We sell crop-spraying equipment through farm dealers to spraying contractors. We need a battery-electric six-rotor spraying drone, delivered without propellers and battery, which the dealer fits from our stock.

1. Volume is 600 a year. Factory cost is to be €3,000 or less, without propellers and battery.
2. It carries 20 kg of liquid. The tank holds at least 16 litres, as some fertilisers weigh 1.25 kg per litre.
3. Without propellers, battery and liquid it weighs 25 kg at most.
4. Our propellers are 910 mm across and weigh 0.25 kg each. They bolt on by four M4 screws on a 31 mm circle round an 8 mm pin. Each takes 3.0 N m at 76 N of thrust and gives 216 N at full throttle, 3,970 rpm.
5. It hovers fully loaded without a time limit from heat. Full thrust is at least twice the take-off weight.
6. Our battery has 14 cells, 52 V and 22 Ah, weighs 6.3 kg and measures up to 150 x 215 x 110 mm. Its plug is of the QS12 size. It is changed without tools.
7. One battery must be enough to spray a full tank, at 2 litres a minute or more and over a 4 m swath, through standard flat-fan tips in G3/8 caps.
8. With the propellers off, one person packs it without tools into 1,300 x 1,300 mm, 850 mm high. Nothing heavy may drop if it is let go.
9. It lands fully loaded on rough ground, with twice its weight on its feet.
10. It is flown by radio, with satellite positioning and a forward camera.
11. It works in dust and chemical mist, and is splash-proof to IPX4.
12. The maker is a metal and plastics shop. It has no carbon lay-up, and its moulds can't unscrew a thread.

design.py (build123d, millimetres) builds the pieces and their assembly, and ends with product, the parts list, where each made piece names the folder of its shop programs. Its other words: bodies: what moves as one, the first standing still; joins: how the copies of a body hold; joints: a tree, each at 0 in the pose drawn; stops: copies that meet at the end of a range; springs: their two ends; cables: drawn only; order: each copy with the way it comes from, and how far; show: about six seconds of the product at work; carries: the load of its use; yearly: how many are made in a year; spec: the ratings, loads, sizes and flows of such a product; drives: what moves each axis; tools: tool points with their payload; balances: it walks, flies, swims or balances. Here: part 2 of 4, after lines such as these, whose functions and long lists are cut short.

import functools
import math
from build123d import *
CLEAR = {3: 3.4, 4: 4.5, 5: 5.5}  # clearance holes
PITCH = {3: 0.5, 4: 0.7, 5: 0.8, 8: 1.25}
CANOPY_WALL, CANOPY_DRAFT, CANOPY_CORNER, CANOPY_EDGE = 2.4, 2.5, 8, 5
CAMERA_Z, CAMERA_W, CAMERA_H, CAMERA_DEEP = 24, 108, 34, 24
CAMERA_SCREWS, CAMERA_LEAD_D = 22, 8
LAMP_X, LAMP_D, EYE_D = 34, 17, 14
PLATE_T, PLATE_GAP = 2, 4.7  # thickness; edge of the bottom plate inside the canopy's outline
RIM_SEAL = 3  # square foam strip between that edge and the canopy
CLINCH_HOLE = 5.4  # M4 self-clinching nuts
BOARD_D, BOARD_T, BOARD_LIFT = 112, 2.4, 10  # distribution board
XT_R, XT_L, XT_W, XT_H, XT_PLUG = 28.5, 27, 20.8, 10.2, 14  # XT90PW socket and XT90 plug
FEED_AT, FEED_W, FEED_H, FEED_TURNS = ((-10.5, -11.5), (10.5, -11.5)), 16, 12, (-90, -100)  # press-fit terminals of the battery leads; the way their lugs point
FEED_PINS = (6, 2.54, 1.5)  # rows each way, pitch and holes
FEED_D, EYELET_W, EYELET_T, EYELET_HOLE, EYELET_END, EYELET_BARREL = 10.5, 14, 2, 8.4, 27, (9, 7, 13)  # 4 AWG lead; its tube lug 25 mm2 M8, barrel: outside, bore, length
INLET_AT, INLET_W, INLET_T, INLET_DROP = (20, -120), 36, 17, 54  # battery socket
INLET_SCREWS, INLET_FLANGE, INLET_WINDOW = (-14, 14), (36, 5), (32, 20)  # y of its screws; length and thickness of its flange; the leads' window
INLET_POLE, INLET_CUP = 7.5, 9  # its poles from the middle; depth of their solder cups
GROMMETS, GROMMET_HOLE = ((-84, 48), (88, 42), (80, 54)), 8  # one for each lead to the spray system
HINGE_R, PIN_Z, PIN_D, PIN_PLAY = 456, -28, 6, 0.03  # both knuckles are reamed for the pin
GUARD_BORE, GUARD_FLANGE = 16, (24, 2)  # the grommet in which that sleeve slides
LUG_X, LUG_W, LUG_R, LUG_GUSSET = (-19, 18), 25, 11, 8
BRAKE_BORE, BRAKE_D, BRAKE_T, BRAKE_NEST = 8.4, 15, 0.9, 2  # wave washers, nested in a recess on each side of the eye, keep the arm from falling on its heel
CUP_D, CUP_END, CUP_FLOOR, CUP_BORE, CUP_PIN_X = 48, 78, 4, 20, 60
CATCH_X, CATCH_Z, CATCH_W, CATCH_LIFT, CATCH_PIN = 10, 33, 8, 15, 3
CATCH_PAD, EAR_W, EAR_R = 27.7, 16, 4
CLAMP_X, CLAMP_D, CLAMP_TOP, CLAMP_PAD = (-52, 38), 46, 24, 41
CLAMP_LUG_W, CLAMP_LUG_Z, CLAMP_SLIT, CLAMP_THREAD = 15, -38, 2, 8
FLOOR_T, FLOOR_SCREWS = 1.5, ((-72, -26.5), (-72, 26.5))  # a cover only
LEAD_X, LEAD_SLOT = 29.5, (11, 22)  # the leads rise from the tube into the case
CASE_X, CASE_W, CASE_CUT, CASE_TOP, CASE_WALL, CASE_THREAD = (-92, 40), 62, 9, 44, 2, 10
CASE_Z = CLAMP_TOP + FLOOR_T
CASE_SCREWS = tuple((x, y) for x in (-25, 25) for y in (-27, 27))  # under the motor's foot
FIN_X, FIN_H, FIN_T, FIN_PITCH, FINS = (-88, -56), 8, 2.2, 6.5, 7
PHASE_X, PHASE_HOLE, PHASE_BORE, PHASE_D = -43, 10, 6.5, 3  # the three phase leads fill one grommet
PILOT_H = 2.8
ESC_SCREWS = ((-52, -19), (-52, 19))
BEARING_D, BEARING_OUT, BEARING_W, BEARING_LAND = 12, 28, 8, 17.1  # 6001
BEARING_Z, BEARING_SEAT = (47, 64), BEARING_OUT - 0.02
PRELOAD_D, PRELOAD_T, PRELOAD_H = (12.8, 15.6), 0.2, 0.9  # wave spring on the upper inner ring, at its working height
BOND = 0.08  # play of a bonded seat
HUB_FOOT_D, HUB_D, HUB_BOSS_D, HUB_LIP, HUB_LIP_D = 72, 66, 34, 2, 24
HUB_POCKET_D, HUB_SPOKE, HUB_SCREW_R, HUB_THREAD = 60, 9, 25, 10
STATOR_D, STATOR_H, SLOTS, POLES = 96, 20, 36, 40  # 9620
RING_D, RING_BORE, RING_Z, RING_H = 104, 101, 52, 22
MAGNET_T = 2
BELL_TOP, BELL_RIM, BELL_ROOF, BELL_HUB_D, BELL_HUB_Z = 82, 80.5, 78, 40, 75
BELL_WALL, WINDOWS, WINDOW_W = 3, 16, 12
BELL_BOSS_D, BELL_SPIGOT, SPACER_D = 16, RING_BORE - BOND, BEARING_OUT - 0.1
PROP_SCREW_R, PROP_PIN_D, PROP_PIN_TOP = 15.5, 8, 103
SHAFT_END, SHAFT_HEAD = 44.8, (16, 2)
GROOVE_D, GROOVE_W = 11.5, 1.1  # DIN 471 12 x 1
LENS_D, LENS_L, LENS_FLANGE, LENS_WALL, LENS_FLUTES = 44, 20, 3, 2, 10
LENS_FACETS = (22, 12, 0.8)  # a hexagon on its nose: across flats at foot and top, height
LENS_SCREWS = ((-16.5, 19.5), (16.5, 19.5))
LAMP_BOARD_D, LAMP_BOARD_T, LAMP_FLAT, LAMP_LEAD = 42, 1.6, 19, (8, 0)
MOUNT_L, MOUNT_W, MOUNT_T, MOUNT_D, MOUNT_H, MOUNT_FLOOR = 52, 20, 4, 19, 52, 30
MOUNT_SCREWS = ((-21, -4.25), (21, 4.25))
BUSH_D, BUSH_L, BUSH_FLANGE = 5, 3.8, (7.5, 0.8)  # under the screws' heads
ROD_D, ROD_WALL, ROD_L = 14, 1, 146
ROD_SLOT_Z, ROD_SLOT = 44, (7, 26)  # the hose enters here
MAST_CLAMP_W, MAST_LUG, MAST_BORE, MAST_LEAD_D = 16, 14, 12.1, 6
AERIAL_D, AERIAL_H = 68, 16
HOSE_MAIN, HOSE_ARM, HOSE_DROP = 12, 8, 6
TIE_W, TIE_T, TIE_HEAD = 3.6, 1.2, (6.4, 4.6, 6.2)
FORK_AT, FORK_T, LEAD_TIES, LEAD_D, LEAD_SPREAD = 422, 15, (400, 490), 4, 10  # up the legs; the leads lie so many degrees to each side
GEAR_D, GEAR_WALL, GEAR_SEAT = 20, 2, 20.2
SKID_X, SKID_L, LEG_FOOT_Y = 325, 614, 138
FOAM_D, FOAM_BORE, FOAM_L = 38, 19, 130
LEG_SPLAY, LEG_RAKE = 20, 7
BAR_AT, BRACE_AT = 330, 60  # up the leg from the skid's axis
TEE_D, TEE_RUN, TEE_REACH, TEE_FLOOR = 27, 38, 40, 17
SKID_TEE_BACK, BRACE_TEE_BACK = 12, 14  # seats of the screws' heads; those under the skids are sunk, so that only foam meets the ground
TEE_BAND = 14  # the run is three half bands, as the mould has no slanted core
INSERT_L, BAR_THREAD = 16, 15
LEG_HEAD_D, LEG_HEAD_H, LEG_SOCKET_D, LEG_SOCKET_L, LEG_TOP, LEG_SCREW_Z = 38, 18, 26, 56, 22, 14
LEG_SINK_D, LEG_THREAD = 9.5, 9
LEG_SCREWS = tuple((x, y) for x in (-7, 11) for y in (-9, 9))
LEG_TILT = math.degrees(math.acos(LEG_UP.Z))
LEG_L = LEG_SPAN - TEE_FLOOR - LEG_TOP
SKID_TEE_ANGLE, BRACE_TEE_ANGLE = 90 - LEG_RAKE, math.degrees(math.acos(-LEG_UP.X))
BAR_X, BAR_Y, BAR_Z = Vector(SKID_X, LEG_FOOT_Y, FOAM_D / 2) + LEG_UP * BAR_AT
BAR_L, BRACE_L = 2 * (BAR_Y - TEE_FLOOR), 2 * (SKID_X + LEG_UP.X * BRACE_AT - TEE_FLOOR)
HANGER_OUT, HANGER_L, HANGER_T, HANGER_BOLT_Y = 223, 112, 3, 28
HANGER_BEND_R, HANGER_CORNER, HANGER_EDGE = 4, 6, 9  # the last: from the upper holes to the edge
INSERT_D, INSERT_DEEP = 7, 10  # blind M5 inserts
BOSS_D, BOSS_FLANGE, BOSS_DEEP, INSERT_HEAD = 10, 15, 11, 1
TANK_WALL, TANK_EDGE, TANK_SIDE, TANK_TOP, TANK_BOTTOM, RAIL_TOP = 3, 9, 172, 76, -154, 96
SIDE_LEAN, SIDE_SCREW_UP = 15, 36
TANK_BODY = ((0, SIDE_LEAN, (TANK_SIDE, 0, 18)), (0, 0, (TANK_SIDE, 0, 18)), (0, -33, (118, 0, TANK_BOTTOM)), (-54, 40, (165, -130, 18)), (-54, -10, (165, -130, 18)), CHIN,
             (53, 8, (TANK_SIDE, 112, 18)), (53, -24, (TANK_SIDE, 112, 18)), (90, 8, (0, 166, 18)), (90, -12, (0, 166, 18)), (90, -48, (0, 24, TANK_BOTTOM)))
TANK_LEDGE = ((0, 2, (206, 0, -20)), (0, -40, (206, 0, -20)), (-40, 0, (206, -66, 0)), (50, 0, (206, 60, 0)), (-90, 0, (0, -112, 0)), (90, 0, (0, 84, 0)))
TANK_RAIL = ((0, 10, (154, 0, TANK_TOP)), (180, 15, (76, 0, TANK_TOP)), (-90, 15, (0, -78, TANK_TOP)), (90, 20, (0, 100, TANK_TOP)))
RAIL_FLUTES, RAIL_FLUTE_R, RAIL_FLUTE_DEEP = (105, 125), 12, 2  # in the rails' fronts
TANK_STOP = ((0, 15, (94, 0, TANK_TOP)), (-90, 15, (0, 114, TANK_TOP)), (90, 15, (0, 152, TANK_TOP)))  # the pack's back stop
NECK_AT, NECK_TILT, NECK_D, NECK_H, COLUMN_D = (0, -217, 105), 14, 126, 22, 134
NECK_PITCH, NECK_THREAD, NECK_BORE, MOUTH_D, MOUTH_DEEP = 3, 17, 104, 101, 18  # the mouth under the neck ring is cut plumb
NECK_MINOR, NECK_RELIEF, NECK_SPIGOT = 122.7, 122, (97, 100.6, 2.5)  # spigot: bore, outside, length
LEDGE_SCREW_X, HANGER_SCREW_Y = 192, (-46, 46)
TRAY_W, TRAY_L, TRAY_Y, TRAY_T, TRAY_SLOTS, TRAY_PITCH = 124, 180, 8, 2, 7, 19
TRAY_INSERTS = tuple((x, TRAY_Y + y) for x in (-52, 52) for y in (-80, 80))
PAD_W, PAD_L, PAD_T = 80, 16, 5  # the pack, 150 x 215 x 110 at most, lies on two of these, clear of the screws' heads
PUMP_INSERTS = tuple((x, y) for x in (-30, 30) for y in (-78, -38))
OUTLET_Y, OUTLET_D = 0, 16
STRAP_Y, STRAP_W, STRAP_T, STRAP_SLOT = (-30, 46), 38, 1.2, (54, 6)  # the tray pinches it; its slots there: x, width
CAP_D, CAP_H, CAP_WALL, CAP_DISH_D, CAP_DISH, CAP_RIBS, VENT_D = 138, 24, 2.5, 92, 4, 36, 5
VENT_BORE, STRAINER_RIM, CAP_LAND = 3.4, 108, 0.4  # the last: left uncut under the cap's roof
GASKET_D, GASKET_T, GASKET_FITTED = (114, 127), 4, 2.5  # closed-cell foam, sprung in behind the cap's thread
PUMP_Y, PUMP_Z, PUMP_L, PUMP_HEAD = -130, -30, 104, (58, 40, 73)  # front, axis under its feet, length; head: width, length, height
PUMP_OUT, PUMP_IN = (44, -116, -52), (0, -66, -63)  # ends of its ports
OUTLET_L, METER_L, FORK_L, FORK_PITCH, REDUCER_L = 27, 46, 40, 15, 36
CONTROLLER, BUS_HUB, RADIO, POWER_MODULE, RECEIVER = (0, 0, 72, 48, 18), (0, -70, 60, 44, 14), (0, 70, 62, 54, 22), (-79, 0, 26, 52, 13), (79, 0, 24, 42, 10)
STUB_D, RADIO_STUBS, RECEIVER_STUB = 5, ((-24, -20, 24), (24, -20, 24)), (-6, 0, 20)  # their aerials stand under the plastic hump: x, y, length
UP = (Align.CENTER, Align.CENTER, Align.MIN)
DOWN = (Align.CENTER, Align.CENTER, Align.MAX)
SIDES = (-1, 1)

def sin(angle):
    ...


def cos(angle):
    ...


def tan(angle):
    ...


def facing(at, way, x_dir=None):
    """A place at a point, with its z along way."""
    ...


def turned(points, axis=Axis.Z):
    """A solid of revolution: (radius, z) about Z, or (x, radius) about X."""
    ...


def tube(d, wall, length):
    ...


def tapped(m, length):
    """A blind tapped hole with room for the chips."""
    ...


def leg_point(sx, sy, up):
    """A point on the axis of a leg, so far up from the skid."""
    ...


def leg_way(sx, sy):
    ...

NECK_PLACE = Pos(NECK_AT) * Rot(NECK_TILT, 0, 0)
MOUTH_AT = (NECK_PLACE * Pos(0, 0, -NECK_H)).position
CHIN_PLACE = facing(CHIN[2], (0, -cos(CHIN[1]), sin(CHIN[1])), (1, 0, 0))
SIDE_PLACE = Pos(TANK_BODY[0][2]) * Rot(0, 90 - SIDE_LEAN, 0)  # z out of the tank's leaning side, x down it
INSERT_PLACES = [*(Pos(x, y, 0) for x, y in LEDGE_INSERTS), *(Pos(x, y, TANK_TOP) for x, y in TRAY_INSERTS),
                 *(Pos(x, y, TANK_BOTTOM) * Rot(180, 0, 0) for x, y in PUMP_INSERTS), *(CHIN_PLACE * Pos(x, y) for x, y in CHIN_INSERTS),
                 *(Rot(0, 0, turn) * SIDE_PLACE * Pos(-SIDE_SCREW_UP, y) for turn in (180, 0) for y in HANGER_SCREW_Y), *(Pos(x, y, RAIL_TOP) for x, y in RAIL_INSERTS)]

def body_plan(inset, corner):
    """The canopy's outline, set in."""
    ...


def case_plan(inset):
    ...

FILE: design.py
def make_case_floor():
    # it is laid on the case with a bead of silicone, which isn't drawn
    with BuildPart() as floor:
        with BuildSketch():
            add(case_plan(0))
            with Locations((LEAD_X, 0)):
                RectangleRounded(*LEAD_SLOT, 4, mode=Mode.SUBTRACT)
            with Locations(*CASE_SCREWS):
                Circle(CLEAR[4] / 2, mode=Mode.SUBTRACT)
            with Locations(*FLOOR_SCREWS):
                Circle(CLEAR[3] / 2, mode=Mode.SUBTRACT)
        extrude(amount=FLOOR_T)
    return floor.part


HUB_SCREWS = tuple((HUB_SCREW_R * cos(a), HUB_SCREW_R * sin(a)) for a in (45, 135, 225, 315))


def case_casting():
    """The controller case as it leaves the die."""
    height = CASE_TOP - CASE_Z
    with BuildPart() as room:
        extrude(Plane.XY.offset(CASE_Z) * case_plan(CASE_WALL), amount=height - CASE_WALL, taper=2.5)
        fillet(room.faces().sort_by(Axis.Z)[-1].edges(), 1)
        for m, screws in ((4, CASE_SCREWS), (3, FLOOR_SCREWS)):
            with Locations(*((x, y, CASE_Z) for x, y in screws)):
                Cone(m + 0.4, m + 1, height, align=UP, mode=Mode.SUBTRACT)
    with BuildPart() as case:
        extrude(Plane.XY.offset(CASE_Z) * case_plan(0), amount=height, taper=1.5)
        fillet(case.faces().sort_by(Axis.Z)[-1].edges(), 1.5)
        with BuildSketch(Plane.XY.offset(CASE_TOP)):
            with Locations((sum(FIN_X) / 2, 0)):
                with GridLocations(0, FIN_PITCH, 1, FINS):
                    SlotOverall(FIN_X[1] - FIN_X[0], FIN_T)
        extrude(amount=FIN_H, taper=2.5)
        fillet([e for w in case.faces().filter_by(Plane.XY).sort_by(SortBy.AREA)[-2].inner_wires() for e in w.edges()], 0.8)
        add(turned([(11.3, CASE_TOP), (BEARING_OUT / 2 - 0.1, CASE_TOP), (BEARING_OUT / 2 - 0.25, CASE_TOP + PILOT_H), (11.5, CASE_TOP + PILOT_H)]))  # pilots the hub, and stops just short of its lower bearing
        add(room.part, mode=Mode.SUBTRACT)
        with BuildSketch(Plane.XY.offset(CASE_TOP)):
            with Locations((PHASE_X, 0)):
                Circle(PHASE_HOLE / 2)
        extrude(amount=-CASE_WALL, taper=-3, mode=Mode.SUBTRACT)
    return case.part


def make_controller_case():
    with BuildPart() as case:
        add(case_casting())
        for m, screws in ((4, HUB_SCREWS), (3, ESC_SCREWS)):
            with Locations(*((x, y, CASE_TOP) for x, y in screws)):
                Hole(CLEAR[m] / 2, CASE_WALL + 1)
        for m, screws in ((4, CASE_SCREWS), (3, FLOOR_SCREWS)):
            with Locations(*(facing((x, y, CASE_Z), (0, 0, -1)) for x, y in screws)):
                add(tapped(m, CASE_THREAD), mode=Mode.SUBTRACT)
    return case.part


HUB_TOP = BEARING_Z[1] + BEARING_W + HUB_LIP


def hub_pockets():
    """Four air ways between the hub's spokes."""
    with BuildSketch() as pockets:
        Circle(HUB_POCKET_D / 2)
        Circle(HUB_BOSS_D / 2, mode=Mode.SUBTRACT)
        for angle in (45, 135):
            Rectangle(HUB_D, HUB_SPOKE, rotation=angle, mode=Mode.SUBTRACT)
        fillet(pockets.vertices(), 4.5)
    return pockets.sketch


def make_stator_hub():
    seat, lip = BEARING_SEAT / 2, HUB_TOP - HUB_LIP
    with BuildPart() as hub:
        add(turned([(seat + 0.5, CASE_TOP), (HUB_FOOT_D / 2, CASE_TOP), (HUB_FOOT_D / 2, RING_Z), (HUB_D / 2, RING_Z), (HUB_D / 2, HUB_TOP - 1), (HUB_D / 2 - 1, HUB_TOP),
                    (HUB_LIP_D / 2, HUB_TOP), (HUB_LIP_D / 2, lip), (seat, lip), (seat, CASE_TOP + 0.5)]))
        extrude(hub_pockets(), amount=HUB_TOP, mode=Mode.SUBTRACT)
        with Locations(*(facing((x, y, CASE_TOP), (0, 0, -1)) for x, y in HUB_SCREWS)):
            add(tapped(4, HUB_THREAD), mode=Mode.SUBTRACT)
    return hub.part


SPACER_L = BEARING_Z[1] - BEARING_Z[0] - BEARING_W


def make_bearing_spacer():
    return tube(SPACER_D, (SPACER_D - HUB_LIP_D) / 2, SPACER_L)


def make_rotor_ring():
    with BuildPart() as ring:
        add(tube(RING_D, (RING_D - RING_BORE) / 2, RING_H))
        chamfer(ring.edges().filter_by(GeomType.CIRCLE).group_by(Axis.Z)[0].sort_by(SortBy.RADIUS)[-1], 1)
    return ring.part


BELL_FOOT, BELL_SEAT, BELL_BOSS_Z = RING_Z + STATOR_H, RING_Z + RING_H, BEARING_Z[1] + BEARING_W + PRELOAD_H
PROP_SCREWS = tuple((PROP_SCREW_R * cos(a), PROP_SCREW_R * sin(a)) for a in (0, 90, 180, 270))


def make_bell_cap():
    # with shaft, ring and magnets in, the bell is balanced to G2.5 by putty inside its rim, which isn't drawn
    r, spigot = RING_D / 2, BELL_SPIGOT / 2
    with BuildPart() as cap:
        add(turned([(BEARING_D / 2, BELL_BOSS_Z), (BELL_BOSS_D / 2, BELL_BOSS_Z), (BELL_BOSS_D / 2, BELL_HUB_Z), (BELL_HUB_D / 2, BELL_HUB_Z), (BELL_HUB_D / 2, BELL_ROOF), (r - BELL_WALL, BELL_ROOF),
                    (r - BELL_WALL, BELL_FOOT), (spigot, BELL_FOOT), (spigot, BELL_SEAT), (r, BELL_SEAT), (r, BELL_RIM - 0.6), (r - 0.6, BELL_RIM), (BELL_HUB_D / 2 + 2, BELL_TOP),
                    (SHAFT_HEAD[0] / 2 + 0.1, BELL_TOP), (SHAFT_HEAD[0] / 2 + 0.1, BELL_TOP - SHAFT_HEAD[1]), (BEARING_D / 2 + 0.5, BELL_TOP - SHAFT_HEAD[1]), (BEARING_D / 2, BELL_TOP - SHAFT_HEAD[1] - 0.5)]))
        with BuildSketch(Plane.XY.offset(BELL_FOOT)):
            with PolarLocations(r, WINDOWS):
                Rectangle(4 * BELL_WALL, WINDOW_W)
        extrude(amount=BELL_ROOF - BELL_FOOT, mode=Mode.SUBTRACT)
        with Locations(*((x, y, BELL_TOP) for x, y in PROP_SCREWS)):  # the propeller's seat: 4 x M4 on a 31 circle
            Hole(2)
    return cap.part


GROOVE_Z = BEARING_Z[0] - GROOVE_W
SHAFT_PRESS, SHAFT_FIT = BEARING_D + 0.05, BEARING_D - 0.01  # ground; the bearings' seat is g6, and slides in by hand


def make_motor_shaft():
    head, fit, press, pin = SHAFT_HEAD[0] / 2, SHAFT_FIT / 2, SHAFT_PRESS / 2, PROP_PIN_D / 2
    under = BELL_TOP - SHAFT_HEAD[1]
    return turned([(0, SHAFT_END), (fit - 0.3, SHAFT_END), (fit, SHAFT_END + 0.3), (fit, GROOVE_Z), (GROOVE_D / 2, GROOVE_Z), (GROOVE_D / 2, BEARING_Z[0]), (fit, BEARING_Z[0]), (fit, BELL_BOSS_Z - 0.5), (press, BELL_BOSS_Z),
                   (press, under), (head, under), (head, BELL_TOP), (pin, BELL_TOP), (pin, PROP_PIN_TOP - 0.8), (pin - 0.8, PROP_PIN_TOP), (0, PROP_PIN_TOP)])


def lamp_board_plan(play):
    """Round, with a flat that clocks it in the lens."""
    with BuildSketch() as plan:
        Circle(LAMP_BOARD_D / 2 + play)
        with Locations((0, -LAMP_FLAT - play)):
            Rectangle(LAMP_BOARD_D, 10, align=(Align.CENTER, Align.MAX), mode=Mode.SUBTRACT)
    return plan.sketch


def make_lamp_lens():
    """z runs out of the clamp's end; its flange covers that end and traps the lamp board."""
    r = LENS_D / 2
    with BuildPart() as lens:
        with BuildSketch() as flange:
            Circle(CLAMP_D / 2 + 0.5)
            Rectangle(CLAMP_PAD, CLAMP_TOP - 0.5, align=(Align.CENTER, Align.MIN))
            Rectangle(CLAMP_LUG_W + 3, -CLAMP_LUG_Z - 2, align=(Align.CENTER, Align.MAX))
            fillet(flange.vertices(), 2)
            with Locations(*LENS_SCREWS):
                Circle(CLEAR[3] / 2, mode=Mode.SUBTRACT)
        extrude(amount=LENS_FLANGE, taper=1)
        add(turned([(0, LENS_FLANGE), (r, LENS_FLANGE), (r - 0.5, LENS_L - 5), (r - 3, LENS_L - 1.5), (r - 9, LENS_L), (0, LENS_L)]))
        foot, top, high = LENS_FACETS
        with BuildSketch(Plane.XY.offset(LENS_L)):
            RegularPolygon(foot / 2, 6, major_radius=False)
        with BuildSketch(Plane.XY.offset(LENS_L + high)):
            RegularPolygon(top / 2, 6, major_radius=False)
        loft(ruled=True)
        with PolarLocations(r + 3.8, LENS_FLUTES):
            with Locations(Pos(0, 0, LENS_FLANGE + 3) * Rot(0, -2, 0)):
                Cone(4.4, 4.8, LENS_L, align=UP, mode=Mode.SUBTRACT)
        inner = LAMP_FLAT
        extrude(lamp_board_plan(0.2), amount=LAMP_BOARD_T, taper=1.5, mode=Mode.SUBTRACT)
        add(turned([(0, LAMP_BOARD_T), (inner, LAMP_BOARD_T), (inner - 0.6, LENS_L - 6), (inner - 2, LENS_L - 3.6), (inner - 7, LENS_L - LENS_WALL), (0, LENS_L - LENS_WALL)]), mode=Mode.SUBTRACT)
    return lens.part


def make_lamp_board():
    with BuildPart() as board:
        extrude(lamp_board_plan(0), amount=LAMP_BOARD_T)
    return board.part


# ---- spray drops
def make_rod_mount():
    """Soft, so that the rod yields when it strikes the crop or the ground; it hangs from z = 0."""
    with BuildPart() as mount:
        with BuildSketch():
            RectangleRounded(MOUNT_L, MOUNT_W, 5)
            with Locations(*MOUNT_SCREWS):
                Circle(BUSH_D / 2, mode=Mode.SUBTRACT)
        extrude(amount=-MOUNT_T, taper=2)
        add(turned([(0, -MOUNT_T), (MOUNT_D / 2 + 0.3, -MOUNT_T), (MOUNT_D / 2 - 0.4, -MOUNT_H), (0, -MOUNT_H)]))
        with BuildSketch(Plane.XZ):
            Polygon((-17, -MOUNT_T), (-8, -MOUNT_T - 11), (8, -MOUNT_T - 11), (17, -MOUNT_T), align=None)
        extrude(amount=2.5, both=True)
        with Locations((0, 0, -MOUNT_FLOOR)):
            Cylinder(ROD_D / 2 + 0.05, MOUNT_H, align=DOWN, mode=Mode.SUBTRACT)  # the rod is bonded in
        Cone(6, 6.5, MOUNT_FLOOR, align=DOWN, mode=Mode.SUBTRACT)
    return mount.part


def make_drop_rod():
    with BuildPart() as rod:
        add(tube(ROD_D, ROD_WALL, ROD_L))
        with BuildSketch(Plane.YZ):
            with Locations((0, ROD_SLOT_Z)):
                SlotOverall(ROD_SLOT[1], ROD_SLOT[0], rotation=90)
        extrude(amount=-ROD_D, mode=Mode.SUBTRACT)
    return rod.part


# ---- landing gear
def gear_tube(length, *holes):
    """A gear tube along z, with cross holes for M5: (height, direction)."""
    with BuildPart() as piece:
        add(tube(GEAR_D, GEAR_WALL, length))
        for z, way in holes:
            with Locations(facing((0, 0, z), way)):
                Cylinder(CLEAR[5] / 2, 2 * GEAR_D, mode=Mode.SUBTRACT)
    return piece.part


def leg_place(sx, sy):
    """A leg's lower end; its x looks along the side bar."""
    way, bar = leg_way(sx, sy), Vector(0, -sy, 0)
    return facing(leg_point(sx, sy, TEE_FLOOR), way, bar - way * bar.dot(way))


def in_leg(sx, sy, way):
    """A direction as that leg sees it."""
    frame = Plane(leg_place(sx, sy))
    return Vector(*(Vector(way).dot(axis) for axis in (frame.x_dir, frame.y_dir, frame.z_dir)))


def leg_holes(sx, sy):
    bar, brace = (BAR_AT - TEE_FLOOR, in_leg(sx, sy, (0, -sy, 0))), (BRACE_AT - TEE_FLOOR, in_leg(sx, sy, (-sx, 0, 0)))
    return (bar, brace) if sy > 0 else (bar,)


def make_front_leg():
    return gear_tube(LEG_L, *leg_holes(1, -1))


def make_right_rear_leg():
    return gear_tube(LEG_L, *leg_holes(1, 1))


def make_left_rear_leg():
    return gear_tube(LEG_L, *leg_holes(-1, 1))


SKID_HOLES = tuple((SKID_L / 2 + s * LEG_FOOT_Y, Vector(cos(LEG_RAKE), 0, -s * sin(LEG_RAKE))) for s in SIDES)
BAR_HOLES = tuple((BAR_L / 2 + s * HANGER_BOLT_Y, Vector(1, 0, 0)) for s in SIDES)


def make_skid():
    return gear_tube(SKID_L, *SKID_HOLES)


def make_side_bar():
    """Solid, as the tank hangs from it; the tees' screws go into its ends."""
    with BuildPart() as bar:
        Cylinder(GEAR_D / 2, BAR_L, align=UP)
        with Locations(Pos(0, 0, BAR_L), Rot(180, 0, 0)):
            add(tapped(5, BAR_THREAD), mode=Mode.SUBTRACT)
        with Locations(*(facing((0, 0, z), way) for z, way in BAR_HOLES)):
            Cylinder(CLEAR[5] / 2, 2 * GEAR_D, mode=Mode.SUBTRACT)
    return bar.part


def make_brace():
    return gear_tube(BRACE_L)


def tee_branch(angle):
    return facing((0, 0, 0), (cos(angle), sin(angle), 0))


def tee_band():
    """The room of the run's middle band, which narrows downward for draft."""
    with BuildPart() as band:
        with BuildSketch(Plane.XZ):
            Trapezoid(TEE_BAND + 2 * TEE_D * tan(2), 2 * TEE_D, 88, rotation=180)
        extrude(amount=TEE_D, both=True)
    return band.part


def tee_windows():
    """Over the run's middle band and under its two outer bands."""
    with BuildPart() as slot:
        with BuildSketch():
            Rectangle(2 * TEE_RUN, GEAR_SEAT)
        extrude(amount=TEE_D, both=True, taper=-1)
    over, under = (split(slot.part, Plane.XY, keep, mode=Mode.PRIVATE) for keep in (Keep.TOP, Keep.BOTTOM))
    return over & tee_band(), under - tee_band()


def tee(angle, back):
    """One tube runs through along x, another ends in the branch; a screw through the first draws the second home."""
    windows = tee_windows()
    with BuildPart() as body:
        Cylinder(TEE_D / 2, TEE_RUN, rotation=(0, 90, 0))
        with Locations(tee_branch(angle)):
            Cylinder(TEE_D / 2 - 0.3, TEE_REACH, align=UP)
            Cone(5.5, 7, back, align=DOWN)
            add(turned([(0, 0), (GEAR_D / 2 - GEAR_WALL, 0), (GEAR_D / 2 - GEAR_WALL, TEE_FLOOR), (GEAR_SEAT / 2, TEE_FLOOR), (GEAR_SEAT / 2, TEE_REACH - 0.6), (GEAR_SEAT / 2 + 0.6, TEE_REACH), (0, TEE_REACH)]), mode=Mode.SUBTRACT)
            Cylinder(CLEAR[5] / 2, back, align=DOWN, mode=Mode.SUBTRACT)
            with Locations((0, 0, -back)):
                Cone(6, 5.5, 5, align=DOWN, mode=Mode.SUBTRACT)  # the screw's head
        Cylinder(GEAR_SEAT / 2, 2 * TEE_RUN, rotation=(0, 90, 0), mode=Mode.SUBTRACT)
        add(windows, mode=Mode.SUBTRACT)
    return body.part


def make_frame_tee():
    return tee(SKID_TEE_ANGLE, SKID_TEE_BACK)


def make_brace_tee():
    return tee(BRACE_TEE_ANGLE, BRACE_TEE_BACK)


LEG_FACE = Rot(0, LEG_TILT, 0)  # the socket's top, seen from the leg


def make_leg_socket():
    """z runs up the leg; the top is cut at the leg's lean and lies against the bottom plate."""
    head, body, bore = LEG_HEAD_D / 2, LEG_SOCKET_D / 2, GEAR_SEAT / 2
    with BuildPart() as socket:
        add(turned([(LEG_SINK_D / 2, 10), (head, 10), (head, 1 - LEG_HEAD_H), (head - 1, -LEG_HEAD_H), (body + 3, -LEG_HEAD_H), (body, -3 - LEG_HEAD_H), (body, 1 - LEG_SOCKET_L), (body - 1, -LEG_SOCKET_L), (bore + 0.5, -LEG_SOCKET_L),
                    (bore, 0.5 - LEG_SOCKET_L), (bore, -LEG_TOP), (CLEAR[5] / 2, -LEG_TOP), (CLEAR[5] / 2, -LEG_SCREW_Z), (LEG_SINK_D / 2, -LEG_SCREW_Z)]))
        split(bisect_by=Plane(LEG_FACE), keep=Keep.BOTTOM)
        with Locations(*(LEG_FACE * Pos(x, y) for x, y in LEG_SCREWS)):
            add(tapped(4, LEG_THREAD), mode=Mode.SUBTRACT)
    return socket.part


def make_foam_foot():
    return tube(FOAM_D, (FOAM_D - FOAM_BORE) / 2, FOAM_L)


HANGER_BEND = 90 - SIDE_LEAN
HANGER_FACE = Pos(0, 0, -INSERT_HEAD) * SIDE_PLACE * Pos(0, 0, INSERT_HEAD)  # the upper leg lies on the inserts' heads
HANGER_KNEE = HANGER_FACE.position.X + HANGER_FACE.position.Z * tan(SIDE_LEAN)  # where the legs' undersides would meet
HANGER_LEG = HANGER_FACE.position.Z / cos(SIDE_LEAN) + SIDE_SCREW_UP + HANGER_EDGE
HANGER_HOLES = (*((LEDGE_SCREW_X, y) for y in HANGER_SCREW_Y), *((BAR_X, s * HANGER_BOLT_Y) for s in SIDES))


def make_tank_hanger():
    """Screwed to the tank's ledge and to its side, so that the side bar's offset pulls on the wall and doesn't bend the ledge."""
    knee, up, out = Vector(HANGER_KNEE, 0), Vector(-sin(SIDE_LEAN), cos(SIDE_LEAN)), Vector(cos(SIDE_LEAN), sin(SIDE_LEAN))
    crook, top = knee + (HANGER_T * tan(HANGER_BEND / 2), HANGER_T), knee + up * HANGER_LEG
    with BuildPart() as hanger:
        with BuildSketch(Plane.XZ) as section:
            Polygon(knee, (HANGER_OUT, 0), (HANGER_OUT, HANGER_T), crook, top + out * HANGER_T, top, align=None)
            for corner, radius in ((crook, HANGER_BEND_R), (knee, HANGER_BEND_R + HANGER_T)):
                fillet(section.vertices().sort_by_distance(corner)[0], radius)
        extrude(amount=HANGER_L / 2, both=True)
        fillet([e for e in hanger.edges().filter_by(GeomType.LINE) if abs(e.length - HANGER_T) < 0.01], HANGER_CORNER)
        with Locations(*HANGER_HOLES, *(HANGER_FACE * Pos(-SIDE_SCREW_UP, y) for y in HANGER_SCREW_Y)):
            Cylinder(CLEAR[5] / 2, 3 * HANGER_T, mode=Mode.SUBTRACT)
    return hanger.part


# ---- tank
def faceted(facets, bottom, top, wall, mirrored=True):
    """A block with rounded edges, cut by facets and their mirror images, so far under its outside."""
    with BuildPart() as core:
        with Locations((0, 0, bottom + TANK_EDGE)):
            Box(700, 700, top - bottom - 2 * TANK_EDGE, align=UP)
        for bearing, lean, (x, y, z) in facets:
            for s in SIDES if mirrored and abs(bearing) != 90 else (1,):
                out = (s * cos(bearing) * cos(lean), sin(bearing) * cos(lean), sin(lean))
                split(bisect_by=Plane((s * x, y, z), z_dir=out).offset(-TANK_EDGE), keep=Keep.BOTTOM)
        offset(amount=TANK_EDGE - wall)
    return core.part


@functools.cache
def tank_form(wall):
    """The tank as a solid, so far under its outside."""
    with BuildPart() as column:
        with Locations(NECK_PLACE * Pos(0, 0, -NECK_H - TANK_EDGE)):
            Cylinder(COLUMN_D / 2 - TANK_EDGE, 300, rotation=(0, 0, 90), align=DOWN)
        split(bisect_by=Plane(CHIN_PLACE).offset(-TANK_EDGE - 1), keep=Keep.BOTTOM)
        split(bisect_by=Plane.XY.offset(TANK_BOTTOM + 2 * TANK_EDGE), keep=Keep.TOP)
        offset(amount=TANK_EDGE - wall)
    _, lean, front = TANK_RAIL[2]
    with BuildPart() as rail:
        add(faceted(TANK_RAIL, 40, RAIL_TOP, wall, mirrored=False))
        with Locations(*(Pos(front) * Rot(-lean, 0, 0) * Pos(x, RAIL_FLUTE_DEEP - RAIL_FLUTE_R) for x in RAIL_FLUTES)):
            Cylinder(RAIL_FLUTE_R + wall, RAIL_TOP, rotation=(0, 0, -90), mode=Mode.SUBTRACT)
    with BuildPart() as form:
        add(faceted(TANK_BODY, TANK_BOTTOM, TANK_TOP, wall))
        add(faceted(TANK_LEDGE, -80, 0, wall))
        add(rail.part)
        mirror(rail.part, about=Plane.YZ)
        add(faceted(TANK_STOP, 50, RAIL_TOP - 6, wall))
        add(column.part)
    return form.part


def make_tank():
    with BuildPart() as hollow:
        add(tank_form(TANK_WALL))
        roots = [(s * (TANK_SIDE - TANK_WALL), 0, -TANK_WALL) for s in SIDES]  # the wall keeps its thickness round the ledges' roots
        fillet([hollow.edges().sort_by_distance(root)[0] for root in roots], TANK_WALL - 0.1)
    with BuildPart() as tank:
        add(tank_form(0))
        add(hollow.part, mode=Mode.SUBTRACT)
        with Locations(MOUTH_AT):
            Cylinder(MOUTH_D / 2, 2 * MOUTH_DEEP, mode=Mode.SUBTRACT)
        with Locations(*INSERT_PLACES):
            Cylinder(BOSS_D / 2, 4 * TANK_WALL, mode=Mode.SUBTRACT)
        with Locations((0, OUTLET_Y, TANK_BOTTOM)):
            Cylinder(OUTLET_D / 2, 4 * TANK_WALL, mode=Mode.SUBTRACT)
    return tank.part


def make_neck_ring():
    """Spin-welded on the tank; z = 0 is its top."""
    r, bore = NECK_D / 2, NECK_BORE / 2
    inner, outer, length = NECK_SPIGOT
    return turned([(bore, 3 - NECK_H), (inner / 2, 1.5 - NECK_H), (inner / 2, -NECK_H - length), (outer / 2, -NECK_H - length), (outer / 2, -NECK_H), (NECK_RELIEF / 2, -NECK_H),
                   (NECK_RELIEF / 2, -NECK_THREAD), (r, -NECK_THREAD), (r, -1.5), (r - 1.5, 0), (bore + 0.5, 0), (bore, -0.5)])

def cap_moulding():
    """The filler cap before its thread is cut; z = 0 is the top of the neck ring."""
    r, dish, top = CAP_D / 2, CAP_DISH_D / 2, GASKET_FITTED + CAP_WALL
    foot, bore = top - CAP_H, NECK_D / 2
    with BuildPart() as cap:
        with BuildSketch(Plane.XZ) as section:
            Polygon((VENT_D / 2, top - CAP_DISH), (dish - 2, top - CAP_DISH), (dish + 2, top), (bore + 2.2, top), (bore + 2.6, foot + 3), (r, foot + 3), (r, foot), (bore + 0.5, foot), (NECK_MINOR / 2 + 0.2, foot + 2), (NECK_MINOR / 2, GASKET_FITTED),
                    (dish + 3, GASKET_FITTED), (dish - 1, GASKET_FITTED - CAP_DISH), (VENT_D / 2, GASKET_FITTED - CAP_DISH), align=None)
            fillet(section.vertices().group_by(Axis.Y)[-1], 3)
        revolve(axis=Axis.Z)
        with Locations((0, 0, foot + 3)):
            with PolarLocations(bore + 2.3, CAP_RIBS):
                Cone(2.1, 1.6, CAP_H - 6.5, align=UP)
    return cap.part


def make_filler_cap():
    with BuildPart() as cap:
        add(cap_moulding())
        with Locations((0, 0, GASKET_FITTED - CAP_LAND - CAP_H)):
            add(tube(NECK_D, 3, CAP_H), mode=Mode.SUBTRACT)
    return cap.part


def make_cap_gasket():
    return tube(GASKET_D[1], (GASKET_D[1] - GASKET_D[0]) / 2, GASKET_T)


def make_battery_tray():
    with BuildPart() as tray:
        with BuildSketch():
            RectangleRounded(TRAY_W, TRAY_L, 8)
            with Locations(*((x, y - TRAY_Y) for x, y in TRAY_INSERTS)):
                Circle(CLEAR[5] / 2, mode=Mode.SUBTRACT)
            for s in SIDES:
                with Locations(*((s * STRAP_SLOT[0], y - TRAY_Y) for y in STRAP_Y)):
                    SlotOverall(STRAP_W + 3, STRAP_SLOT[1], rotation=90, mode=Mode.SUBTRACT)
                with Locations((s * TRAY_W / 5, 0)):
                    with GridLocations(0, TRAY_PITCH, 1, TRAY_SLOTS):
                        SlotOverall(40, 7, rotation=s * 25, mode=Mode.SUBTRACT)
        extrude(amount=TRAY_T)
    return tray.part


def make_pack_pad():
    with BuildPart() as pad:
        with BuildSketch():
            Rectangle(PAD_W, PAD_L)
        extrude(amount=PAD_T)
    return pad.part


# ---- standard parts; a screw's origin is under its head
CAP_HEAD = {3: (5.5, 2.5), 4: (7, 3), 5: (8.5, 4)}  # ISO 4762: head, key
BUTTON_HEAD = {3: (5.7, 1.65, 2), 4: (7.6, 2.2, 2.5), 5: (9.5, 2.75, 3), 8: (14, 4.4, 5)}  # ISO 7380: head, height, key
LOCK_NUT = {4: (7, 3.2, 5), 5: (8, 4.7, 6.2)}  # ISO 10511: flats, hexagon, height


def screw(m, length, head, top, key):
    tip = 0.7 * PITCH[m]
    with BuildPart() as body:
        add(turned([(0, -length), (m / 2 - tip, -length), (m / 2, tip - length), *head, (0, top)]))
        with BuildSketch(Plane.XY.offset(top)):
            RegularPolygon(key / 2, 6, major_radius=False)
        extrude(amount=-0.55 * key, mode=Mode.SUBTRACT)
    return body.part


def make_cap_screw(m, length):
    d, key = CAP_HEAD[m]
    return screw(m, length, [(m / 2, 0), (d / 2, 0), (d / 2, 0.9 * m), (d / 2 - 0.1 * m, m)], m, key)


def make_button_screw(m, length):
    d, high, key = BUTTON_HEAD[m]
    return screw(m, length, [(m / 2, 0), (d / 2, 0), (d / 2, 0.15 * high), (0.4 * d, 0.6 * high), (0.23 * d, high)], high, key)


def make_lock_nut(m):
    flats, hexagon, high = LOCK_NUT[m]
    with BuildPart() as nut:
        with BuildSketch():
            RegularPolygon(flats / 2, 6, major_radius=False)
        extrude(amount=hexagon)
        add(turned([(0, hexagon), (0.47 * flats, hexagon), (0.4 * flats, high), (0, high)]))
        Cylinder(m / 2, 3 * high, mode=Mode.SUBTRACT)
    return nut.part


def make_clinch_nut():
    """M4; its shank stands in the sheet, below z = 0."""
    return turned([(2, -0.9), (CLINCH_HOLE / 2, -0.9), (CLINCH_HOLE / 2, 0), (3.95, 0), (3.95, 2), (2, 2)])


def make_washer():
    return tube(10, 2.35, 1)


def make_brake_washer():
    """DIN 137 B8, 0.8 thick, pressed nearly flat from its free height of 1.5 to 3."""
    return tube(BRAKE_D, (BRAKE_D - BRAKE_BORE) / 2, BRAKE_T)


def make_preload_spring():
    """Three waves, pressed to their working height."""
    wave = (PRELOAD_H - PRELOAD_T) / 2
    inner, outer = (Edge.make_spline([(d / 2 * cos(a), d / 2 * sin(a), wave + wave * cos(3 * a)) for a in range(0, 360, 10)], periodic=True) for d in PRELOAD_D)
    with BuildPart() as washer:
        extrude(Face.make_surface_from_curves(inner, outer), amount=PRELOAD_T, dir=(0, 0, 1))
    return washer.part


def make_dowel(d, length):
    with BuildPart() as pin:
        Cylinder(d / 2, length, align=UP)
        chamfer(pin.edges().filter_by(GeomType.CIRCLE), d / 10)
    return pin.part


def make_spring_pin():
    """ISO 8752, as fitted."""
    with BuildPart() as pin:
        add(tube(CATCH_PIN, 0.6, EAR_W))
        chamfer(pin.edges().filter_by(GeomType.CIRCLE).group_by(SortBy.RADIUS)[-1], 0.3)
        Box(0.36, CATCH_PIN, EAR_W, align=(Align.CENTER, Align.MAX, Align.MIN), mode=Mode.SUBTRACT)
    return pin.part


def make_hinge_pin():
    """ISO 7379 shoulder screw; z = 0 is the shoulder's end."""
    r = (PIN_D - PIN_PLAY) / 2
    with BuildPart() as pin:
        add(turned([(0, -9.5), (2, -9.5), (2.5, -9), (2.5, -2.4), (1.93, -2.4), (1.93, 0), (r, 0), (r, LUG_W), (5, LUG_W), (5, LUG_W + 4.1), (4.6, LUG_W + 4.5), (0, LUG_W + 4.5)]))
        with BuildSketch(Plane.XY.offset(LUG_W + 4.5)):
            RegularPolygon(1.5, 6, major_radius=False)
        extrude(amount=-2.4, mode=Mode.SUBTRACT)
    return pin.part


def make_standoff(length):
    with BuildPart() as standoff:
        with BuildSketch():
            RegularPolygon(2.75, 6, major_radius=False, rotation=30)
            Circle(1.5, mode=Mode.SUBTRACT)
        extrude(amount=length)
    return standoff.part


def raceway(play):
    """Where the balls reach into the inner ring: (radius, z), upward."""
    land, middle = BEARING_LAND / 2 + play, BEARING_W / 2
    return [(land, middle - 1.6), (land - 0.8, middle - 0.8), (land - 0.8, middle + 0.8), (land, middle + 1.6)]


def make_bearing_inner():
    bore, land = BEARING_D / 2, BEARING_LAND / 2
    return turned([(bore, 0), (land, 0), *raceway(0), (land, BEARING_W), (bore, BEARING_W)])


def make_bearing_outer():
    """With its balls and seals."""
    land, out = BEARING_LAND / 2 + 0.1, BEARING_OUT / 2
    return turned([(land, 0.3), (out - 2.2, 0.3), (out - 2.2, 0), (out - 0.3, 0), (out, 0.3), (out, BEARING_W - 0.3), (out - 0.3, BEARING_W), (out - 2.2, BEARING_W), (out - 2.2, BEARING_W - 0.3), (land, BEARING_W - 0.3),
                   *reversed(raceway(0.1))])


def make_circlip():
    inner, across = GROOVE_D / 2, 3.35
    with BuildPart() as ring:
        with BuildSketch():
            with Locations((0, 0.36)):
                Circle(inner + 1.44)
            with Locations((-across, -0.6 * inner), (across, -0.6 * inner)):
                Rectangle(3.4, inner + 3.3, align=(Align.CENTER, Align.MAX))
            Circle(inner + 3.3, mode=Mode.INTERSECT)
            Circle(inner, mode=Mode.SUBTRACT)
            Rectangle(3.3, 20, align=(Align.CENTER, Align.MAX), mode=Mode.SUBTRACT)
            with Locations((-across, -6.5), (across, -6.5)):
                Circle(0.85, mode=Mode.SUBTRACT)
        extrude(amount=1)
    return ring.part


def make_tube_insert():
    d = GEAR_D - 2 * GEAR_WALL - 0.2  # room for the tube's scatter and the adhesive
    return tube(d, (d - 5) / 2, INSERT_L)


def make_skid_plug():
    bore = GEAR_D / 2 - GEAR_WALL + 0.3  # squeezed by the tube
    return turned([(0, 0), (bore - 2.5, 0), (bore - 2.5, -11), (bore - 1, -11), (bore, -10), (bore, 0), (FOAM_D / 2 - 1, 0), (FOAM_D / 2 - 1, 2), (FOAM_D / 2 - 2, 3), (GEAR_D / 2, 3), (GEAR_D / 2 - 1, 1.5), (0, 1.5)])


def make_tank_boss():
    """Closed below; spinning fuses its shank and flange to the wall, whose outside is z = 0."""
    r, flange, floor = BOSS_D / 2, BOSS_FLANGE / 2, INSERT_HEAD - INSERT_DEEP
    return turned([(INSERT_D / 2, INSERT_HEAD), (flange, INSERT_HEAD), (flange, 0), (r, 0), (r, 0.5 - BOSS_DEEP), (r - 0.5, -BOSS_DEEP), (0, -BOSS_DEEP), (0, floor), (INSERT_D / 2, floor)])


def make_tank_insert():
    with BuildPart() as insert:
        with Locations((0, 0, INSERT_HEAD - INSERT_DEEP)):
            add(tube(INSERT_D, 1, INSERT_DEEP))
    return insert.part


def make_mount_bush():
    """z = 0 is the end that bears on the pod clamp."""
    (flange, thick), r = BUSH_FLANGE, BUSH_D / 2
    return turned([(1.6, 0), (1.6, -BUSH_L - thick), (flange / 2, -BUSH_L - thick), (flange / 2, -BUSH_L), (r, -BUSH_L), (r, 0)])


def make_vent_valve():
    """Its slit dome opens either way at 5 mbar and shuts against splashes; it is drawn open. z = 0 is the outside of the cap."""
    stem, bore = VENT_D / 2 + 0.15, VENT_BORE / 2
    return turned([(bore, 1), (4, 1), (4, 0), (stem, 0), (stem, -CAP_WALL), (stem + 0.6, -CAP_WALL), (bore + 0.5, -CAP_WALL - 4), (bore, -CAP_WALL - 4)])


def make_rim_seal():
    """Stuck round the bottom plate's edge; the canopy squeezes it by a quarter."""
    with BuildPart() as seal:
        extrude(body_plan(PLATE_GAP - RIM_SEAL, CANOPY_CORNER + RIM_SEAL) - body_plan(PLATE_GAP, CANOPY_CORNER), amount=-RIM_SEAL)
    return seal.part


def cable_tie(*held):
    """Drawn tight round a leg and what lies on its +x side: circles (x, y, diameter). Its tail is cut off."""
    with BuildSketch() as loop:
        for x, y, d in ((0, 0, GEAR_D), *held):
            with Locations((x, y)):
                Circle(d / 2)
        make_hull()
    with BuildPart() as tie:
        with BuildSketch():
            offset(loop.sketch, amount=TIE_T)
            add(loop.sketch, mode=Mode.SUBTRACT)
        extrude(amount=TIE_W / 2, both=True)
        with Locations((-GEAR_D / 2 - TIE_T / 2, 0)):
            Box(TIE_HEAD[1], TIE_HEAD[0], TIE_HEAD[2], align=(Align.MAX, Align.CENTER, Align.CENTER))
    return tie.part


FORK_OFF, LEAD_OFF = (GEAR_D + FORK_T) / 2, (GEAR_D + LEAD_D) / 2


def make_fork_tie():
    return cable_tie(*((FORK_OFF, s * FORK_PITCH / 2, FORK_T) for s in SIDES))


def make_lead_tie():
    return cable_tie(*((LEAD_OFF * cos(LEAD_SPREAD), s * LEAD_OFF * sin(LEAD_SPREAD), LEAD_D) for s in SIDES))


def make_lead_sleeve():
    """Guards the aerial's lead where it enters the arm; it hangs from z = 0."""
    grip = MAST_LEAD_D / 2 + 0.15
    return turned([(1.7, 1), (4.7, 1), (4.7, 0), (grip, 0), (grip, -5.5), (2.3, -6.5), (1.7, -6.5)])


def grommet(hole, bore, panel, flange, thick):
    """The panel lies under z = 0."""
    with BuildPart() as ring:
        with Locations((0, 0, thick / 2), (0, 0, -panel - thick / 2)):
            Cylinder(flange / 2, thick)
        fillet(ring.edges(), 0.4 * thick)
        Cylinder(hole / 2, panel, align=DOWN)
        Cylinder(bore / 2, 4 * (panel + thick), mode=Mode.SUBTRACT)
        fillet(ring.edges().filter_by(GeomType.CIRCLE).filter_by(lambda e: abs(e.radius - bore / 2) < 0.01), 0.4 * thick)
    return ring.part


def make_grommet():
    return grommet(GROMMET_HOLE, LEAD_D, PLATE_T, GROMMET_HOLE + 3, 1.5)


def make_phase_grommet():
    return grommet(PHASE_HOLE, PHASE_BORE, CASE_WALL, PHASE_HOLE + 3, 1.5)


def make_loom_guard():
    return grommet(CUP_BORE, GUARD_BORE, CUP_FLOOR + 1, *GUARD_FLANGE)


# ---- bought units of the drive
TOOTH_W, YOKE_R, COIL_W, COIL_END = 3.2, 36.5, 6, 3.4


def make_stator_core():
    with BuildPart() as core:
        with BuildSketch():
            Circle(STATOR_D / 2)
            Circle(STATOR_D / 2 - 1.6, mode=Mode.SUBTRACT)
            with PolarLocations(STATOR_D / 2, SLOTS, start_angle=180 / SLOTS):
                Rectangle(5, 1.8, mode=Mode.SUBTRACT)
            with PolarLocations(YOKE_R - 1, SLOTS):
                Rectangle(STATOR_D / 2 - YOKE_R, TOOTH_W, align=(Align.MIN, Align.CENTER))
            Circle(YOKE_R)
            Circle((HUB_D + BOND) / 2, mode=Mode.SUBTRACT)
        extrude(amount=STATOR_H)
        chamfer(core.edges().filter_by(GeomType.CIRCLE).filter_by(lambda e: e.radius < HUB_D / 2 + 1), 0.5)
    return core.part


def make_stator_winding():
    with BuildPart() as coil:
        with BuildSketch(Plane.YZ.offset(YOKE_R + 0.5)) as turn:
            with Locations((0, STATOR_H / 2)):
                Rectangle(COIL_W, STATOR_H + 2 * COIL_END)
                chamfer(turn.vertices(), 1.6)
                Rectangle(TOOTH_W, STATOR_H, mode=Mode.SUBTRACT)
        extrude(amount=STATOR_D / 2 - YOKE_R - 2.5)
    with BuildPart() as winding:
        with PolarLocations(0, SLOTS):
            add(coil.part)
        with Locations((0, 0, -COIL_END - 0.6)):
            add(tube(2 * (abs(PHASE_X) + 2.5), 4, 1.6))  # the phases' connecting ring
    return winding.part


def make_magnets():
    with BuildPart() as magnets:
        with BuildSketch():
            Circle(RING_BORE / 2 - MAGNET_T - 1)
            with PolarLocations(RING_BORE / 2 - 0.4, POLES):
                Rectangle(2 * MAGNET_T, 1.4, align=(Align.MAX, Align.CENTER))
            Circle(RING_BORE / 2 - MAGNET_T)
        gaps = extrude(amount=STATOR_H, mode=Mode.PRIVATE)
        Cylinder(RING_BORE / 2 - 0.02, STATOR_H, align=UP)
        add(gaps, mode=Mode.SUBTRACT)
    return magnets.part


ESC_X, ESC_W, ESC_Z, ESC_T = (-84, 10), 42, 36, 1.6
PHASE_SOCKET = (-30, 29)  # x and z of its three bullet sockets
SPREADER_Z = (ESC_Z + ESC_T, CASE_TOP - CASE_WALL)


def make_speed_controller():
    """Board, heat spreader, twelve transistors, four capacitors, processor and terminals. The phase leads pass its window and plug in from below."""
    low, high = SPREADER_Z  # the potting that covers all but the spreader isn't drawn
    with BuildPart() as unit:
        with Locations((ESC_X[0], 0, ESC_Z)):
            Box(ESC_X[1] - ESC_X[0], ESC_W, ESC_T, align=(Align.MIN, Align.CENTER, Align.MIN))
            with Locations((1, 0, ESC_T)):
                Box(32, ESC_W - 4, high - low, align=(Align.MIN, Align.CENTER, Align.MIN))
        with Locations(*((x, y, low) for x, y in ESC_SCREWS)):
            Cylinder(4, high - low, align=UP)
            Cylinder(1.5, high - low, align=UP, mode=Mode.SUBTRACT)
        with Locations((ESC_X[0] + 18, 0, ESC_Z)):
            with GridLocations(12, 9.5, 3, 4):
                Box(10, 8, 2.3, align=DOWN)
        with Locations((-14, 0, ESC_Z - 3.9)):
            with GridLocations(0, 9.5, 1, 4):
                Cylinder(4, 20, rotation=(0, 90, 0))
        with Locations((PHASE_X + 1, 0, ESC_Z)):
            Box(10, 12, 2 * ESC_T, mode=Mode.SUBTRACT)
        with Locations((PHASE_SOCKET[0], 0, ESC_Z)):
            Box(5, 14, ESC_Z - PHASE_SOCKET[1] + 2, align=(Align.MIN, Align.CENTER, Align.MAX))
        with Locations((-4, 0, ESC_Z + ESC_T)):
            Box(10, 10, 1.2, align=UP)
        with Locations((ESC_X[1], 0, ESC_Z)):
            Box(7, 24, 6, align=(Align.MAX, Align.CENTER, Align.MAX))
    return unit.part


# ---- bought units of the body
def make_drive_socket():
    with BuildPart() as socket:
        Box(XT_L, XT_W, XT_H, align=(Align.MIN, Align.CENTER, Align.MIN))
        add(plug_nose(0), mode=Mode.SUBTRACT)
    return socket.part


def plug_nose(grip):
    """Keyed by two cut corners at its minus pole."""
    with BuildPart() as nose:
        with BuildSketch(Plane.YZ.offset(XT_L)) as section:
            with Locations((0, XT_H / 2)):
                Rectangle(XT_W - 2 + grip, XT_H - 2 + grip)
            chamfer(section.vertices().group_by(Axis.X)[-1], 2.5)
        extrude(amount=-10)
    return nose.part


def make_drive_plug():
    with BuildPart() as plug:
        with Locations((XT_L, 0, 0)):
            Box(XT_PLUG, XT_W, XT_H, align=(Align.MIN, Align.CENTER, Align.MIN))
        add(plug_nose(0.03))
    return plug.part


def make_feed_terminal():
    """z = 0 lies on the board, into which its pins are pressed."""
    rows, pitch, hole = FEED_PINS
    with BuildPart() as terminal:
        Box(FEED_W, FEED_W, FEED_H, align=UP)
        with GridLocations(pitch, pitch, rows, rows):
            Cylinder(hole / 2 + 0.01, BOARD_T + 1, align=DOWN)
        with Locations((0, 0, FEED_H)):
            Hole(4, FEED_H - 2)
    return terminal.part


def make_feed_lug():
    """Its palm lies on z = 0, its barrel points along x."""
    d, bore, length = EYELET_BARREL
    mouth = Plane.YZ.offset(EYELET_END)  # barrel and lead are sleeved with heat-shrink, which isn't drawn
    with BuildPart() as lug:
        with BuildSketch():
            Circle(EYELET_W / 2)
            Rectangle(EYELET_W / 2, EYELET_W, align=(Align.MIN, Align.CENTER))
            Circle(EYELET_HOLE / 2, mode=Mode.SUBTRACT)
        extrude(amount=EYELET_T)
        with BuildSketch(Plane.YZ.offset(EYELET_W / 2)):
            with Locations((0, EYELET_T / 2)):
                RectangleRounded(EYELET_W, EYELET_T, 0.4)
        with BuildSketch(mouth.offset(-length)):
            with Locations((0, d / 2)):
                RectangleRounded(d, d, d / 2 - 0.02)
        loft()
        with Locations(mouth.location * Pos(0, d / 2, -length)):
            add(tube(d, (d - bore) / 2, length))
    return lug.part


def make_battery_socket():
    """It hangs from z = 0 by its flange; the pack's plug goes in from below."""
    length, thick = INLET_FLANGE
    with BuildPart() as socket:
        with BuildSketch():
            RectangleRounded(INLET_W, length, INLET_T / 2)
            with Locations(*((0, y) for y in INLET_SCREWS)):
                Circle(1.5, mode=Mode.SUBTRACT)
        extrude(amount=-thick)
        with BuildSketch():
            RectangleRounded(INLET_W - 4, INLET_T - 1, 3)
        extrude(amount=-33)
        with BuildSketch(Plane.XY.offset(-33)):
            RectangleRounded(INLET_W, INLET_T, 3)
        extrude(amount=33 - INLET_DROP)
        with Locations(*((s * INLET_POLE, 0) for s in SIDES)):
            Cylinder(FEED_D / 2 + 1.25, INLET_CUP, align=DOWN, mode=Mode.SUBTRACT)
            with Locations((0, 0, -INLET_DROP)):
                Cylinder(6, 16, align=UP, mode=Mode.SUBTRACT)
    return socket.part


def module(size, ports, *stubs):
    """A cased module with a row of sockets in each of its x sides, and stub aerials on top."""
    width, length, height = size[2:]
    with BuildPart() as case:
        with BuildSketch():
            RectangleRounded(width, length, 3)
        extrude(amount=height)
        chamfer(case.faces().sort_by(Axis.Z)[-1].edges(), 1)
        with Locations((0, 0, 3)):
            with GridLocations(width, 10, 2, ports):
                Box(5, 7, 2.5, mode=Mode.SUBTRACT)
        for x, y, stub in stubs:
            with Locations((x, y, height)):
                Cone(STUB_D / 2, STUB_D / 2 - 0.5, stub, align=UP)
    return case.part


def make_flight_controller():
    return module(CONTROLLER, 4)


def make_bus_hub():
    return module(BUS_HUB, 3)


def make_power_module():
    return module(POWER_MODULE, 2)


def make_receiver():
    return module(RECEIVER, 2, RECEIVER_STUB)


def make_radio():
    with BuildPart() as radio:
        add(module(RADIO, 3, *RADIO_STUBS))
        with BuildSketch(Plane.XY.offset(RADIO[4])):  # the grille over its fan
            Circle(16)
            Circle(7, mode=Mode.SUBTRACT)
            for angle in (0, 60, 120):
                Rectangle(36, 2, rotation=angle, mode=Mode.SUBTRACT)
        extrude(amount=-7, mode=Mode.SUBTRACT)
    return radio.part


def make_aerial():
    r = AERIAL_D / 2
    with BuildPart() as aerial:
        with BuildSketch(Plane.XZ) as section:
            Polygon((0, 0), (MAST_BORE / 2, 0), (MAST_BORE / 2, -7), (10, -7), (r - 5, -4), (r, 1), (r, 5), (r - 8, AERIAL_H - 7), (0, AERIAL_H - 5), align=None)
            fillet([v for v in section.vertices() if v.X > r - 9], 2.5)
        revolve(axis=Axis.Z)
    return aerial.part


def make_camera():
    """z looks out of the canopy's nose."""
    with BuildPart() as camera:
        for z, width, height in ((0, CAMERA_W - 12, CAMERA_H), (CAMERA_DEEP - 12, CAMERA_W, CAMERA_H), (CAMERA_DEEP - 4, CAMERA_W, CAMERA_H), (CAMERA_DEEP, CAMERA_W - 6, CAMERA_H - 6)):
            with BuildSketch(Plane.XY.offset(z)):
                w, h = width / 2, height / 2
                Polygon((w - 8, -h), (w, 7 - h), (w, h - 13), (w - 14, h), (14 - w, h), (-w, h - 13), (-w, 7 - h), (8 - w, -h), align=None)
        loft(ruled=True)
        with BuildSketch(Plane.XY.offset(CAMERA_DEEP)):
            with Locations((-LAMP_X, -1), (LAMP_X, -1)):
                Circle(LAMP_D / 2)
            Circle(EYE_D / 2)
        extrude(amount=-3, mode=Mode.SUBTRACT)
        with Locations((-CAMERA_SCREWS, 0), (CAMERA_SCREWS, 0)):
            Cylinder(1.5, 9, align=UP, mode=Mode.SUBTRACT)
    return camera.part


def make_optic(d):
    return turned([(0, 0), (d / 2, 0), (d / 2, 3), (d / 2 - 1.5, 3), (d / 2 - 2, 2.2), (d / 4, 3.2), (0, 3.6)])


# ---- bought units of the spray system
def push_in(hose, length):
    """One end of a push-in fitting, with its release collar, from z = 0 up."""
    r = hose / 2 + 3.3
    return turned([(hose / 2 - 1.2, 0), (r, 0), (r, length - 3.5), (r - 1.6, length - 3.5), (r - 1.6, length - 1.5), (r - 0.3, length - 1.5), (r - 0.3, length), (hose / 2 - 1.2, length)])


def make_tank_outlet():
    with BuildPart() as outlet:
        add(push_in(HOSE_MAIN, OUTLET_L))
        with BuildSketch():
            RegularPolygon(10.5, 6, major_radius=False)
        extrude(amount=6)
        Cylinder(OUTLET_D / 2, TANK_WALL + 1, align=DOWN)
        Cylinder(HOSE_MAIN / 2 - 1.2, 20, mode=Mode.SUBTRACT)
    return outlet.part


def make_reducer():
    with BuildPart() as reducer:
        add(push_in(HOSE_DROP, REDUCER_L / 2))
        add(push_in(HOSE_ARM, REDUCER_L / 2), rotation=(180, 0, 0))
    return reducer.part


def make_hose_fork():
    """One hose in below, two out above."""
    with BuildPart() as fork:
        add(push_in(HOSE_ARM, FORK_L / 2), rotation=(180, 0, 0))
        with Locations((-FORK_PITCH / 2, 0), (FORK_PITCH / 2, 0)):
            add(push_in(HOSE_ARM, FORK_L / 2))
        with BuildSketch():
            SlotCenterToCenter(FORK_PITCH, FORK_T)
        extrude(amount=4, both=True)
        with BuildSketch():
            SlotCenterToCenter(FORK_PITCH, HOSE_ARM - 3)
        extrude(amount=2, both=True, mode=Mode.SUBTRACT)
        Cylinder(HOSE_ARM / 2 - 1.5, 5, align=DOWN, mode=Mode.SUBTRACT)
        with Locations((-FORK_PITCH / 2, 0), (FORK_PITCH / 2, 0)):
            Cylinder(HOSE_ARM / 2 - 1.6, 5, align=UP, mode=Mode.SUBTRACT)
    return fork.part


def make_flow_meter():
    with BuildPart() as meter:
        for turn in (0, 180):
            add(push_in(HOSE_ARM, METER_L / 2), rotation=(turn, 0, 0))
        Cylinder(11, 20, rotation=(90, 0, 0))
        Cylinder(HOSE_ARM / 2 - 1.2, METER_L, mode=Mode.SUBTRACT)
    return meter.part


def make_pump_body():
    """It hangs from z = 0 by its feet."""
    width, length, height = PUMP_HEAD
    along = facing((0, PUMP_Y, PUMP_Z), (0, 1, 0))
    with BuildPart() as pump:
        with BuildSketch(Plane.XZ.offset(-PUMP_Y)) as head:
            Polygon((-width / 2, -3), (-width / 2, -40), (9 - width / 2, -height), (width / 2 - 9, -height), (width / 2, -40), (width / 2, -3), align=None)
            fillet(head.vertices(), 5)
        extrude(amount=-length)
        with Locations(along * Pos(0, 0, length)):
            Cylinder(23, PUMP_L - length, align=UP)
        with BuildSketch():
            with Locations((0, sum(y for _, y in PUMP_INSERTS) / 4)):
                RectangleRounded(74, 54, 6)
        extrude(amount=-3)
        with Locations((0, PUMP_Y + length, -3)):
            Box(24, PUMP_L - length - 8, 6, align=(Align.CENTER, Align.MIN, Align.MAX))
        with Locations(facing((0, PUMP_Y, -24), (0, -1, 0))):  # pressure switch and head screws
            Box(26, 26, 8, align=UP)
            Cylinder(3, 10, align=UP)
        with Locations(*(facing((s * x, PUMP_Y, z), (0, -1, 0)) for s in SIDES for x, z in ((22, -10), (22, -39), (13, -65)))):
            Cylinder(3, 2.5, align=UP)
        with Locations(*(facing((s * 20, *PUMP_OUT[1:]), (s, 0, 0)) for s in SIDES)):
            add(push_in(HOSE_ARM, PUMP_OUT[0] - 20))
        with Locations(facing((0, PUMP_Y + length - 1, PUMP_IN[2]), (0, 1, 0))):
            add(push_in(HOSE_MAIN, PUMP_IN[1] - PUMP_Y - length + 1))
        with Locations(along):
            add(turned([(0, 12), (12, 12), (12, 34), (4.03, 34), (4.03, 44), (15, 44), (15, 90), (4.03, 90), (4.03, PUMP_L), (0, PUMP_L)]), mode=Mode.SUBTRACT)
        with Locations(*PUMP_INSERTS):
            Cylinder(CLEAR[5] / 2, 8, mode=Mode.SUBTRACT)
    return pump.part


def make_pump_rotor():
    """Shaft, magnet and the eccentric that works the diaphragm."""
    with BuildPart() as rotor:
        add(turned([(0, 16), (4, 16), (4, 44.1), (14.5, 44.1), (14.5, 89.9), (4, 89.9), (4, PUMP_L - 1), (0, PUMP_L - 1)]))
        with Locations((1.5, 0, 18)):
            Cylinder(9, 10, align=UP)
    return rotor.part
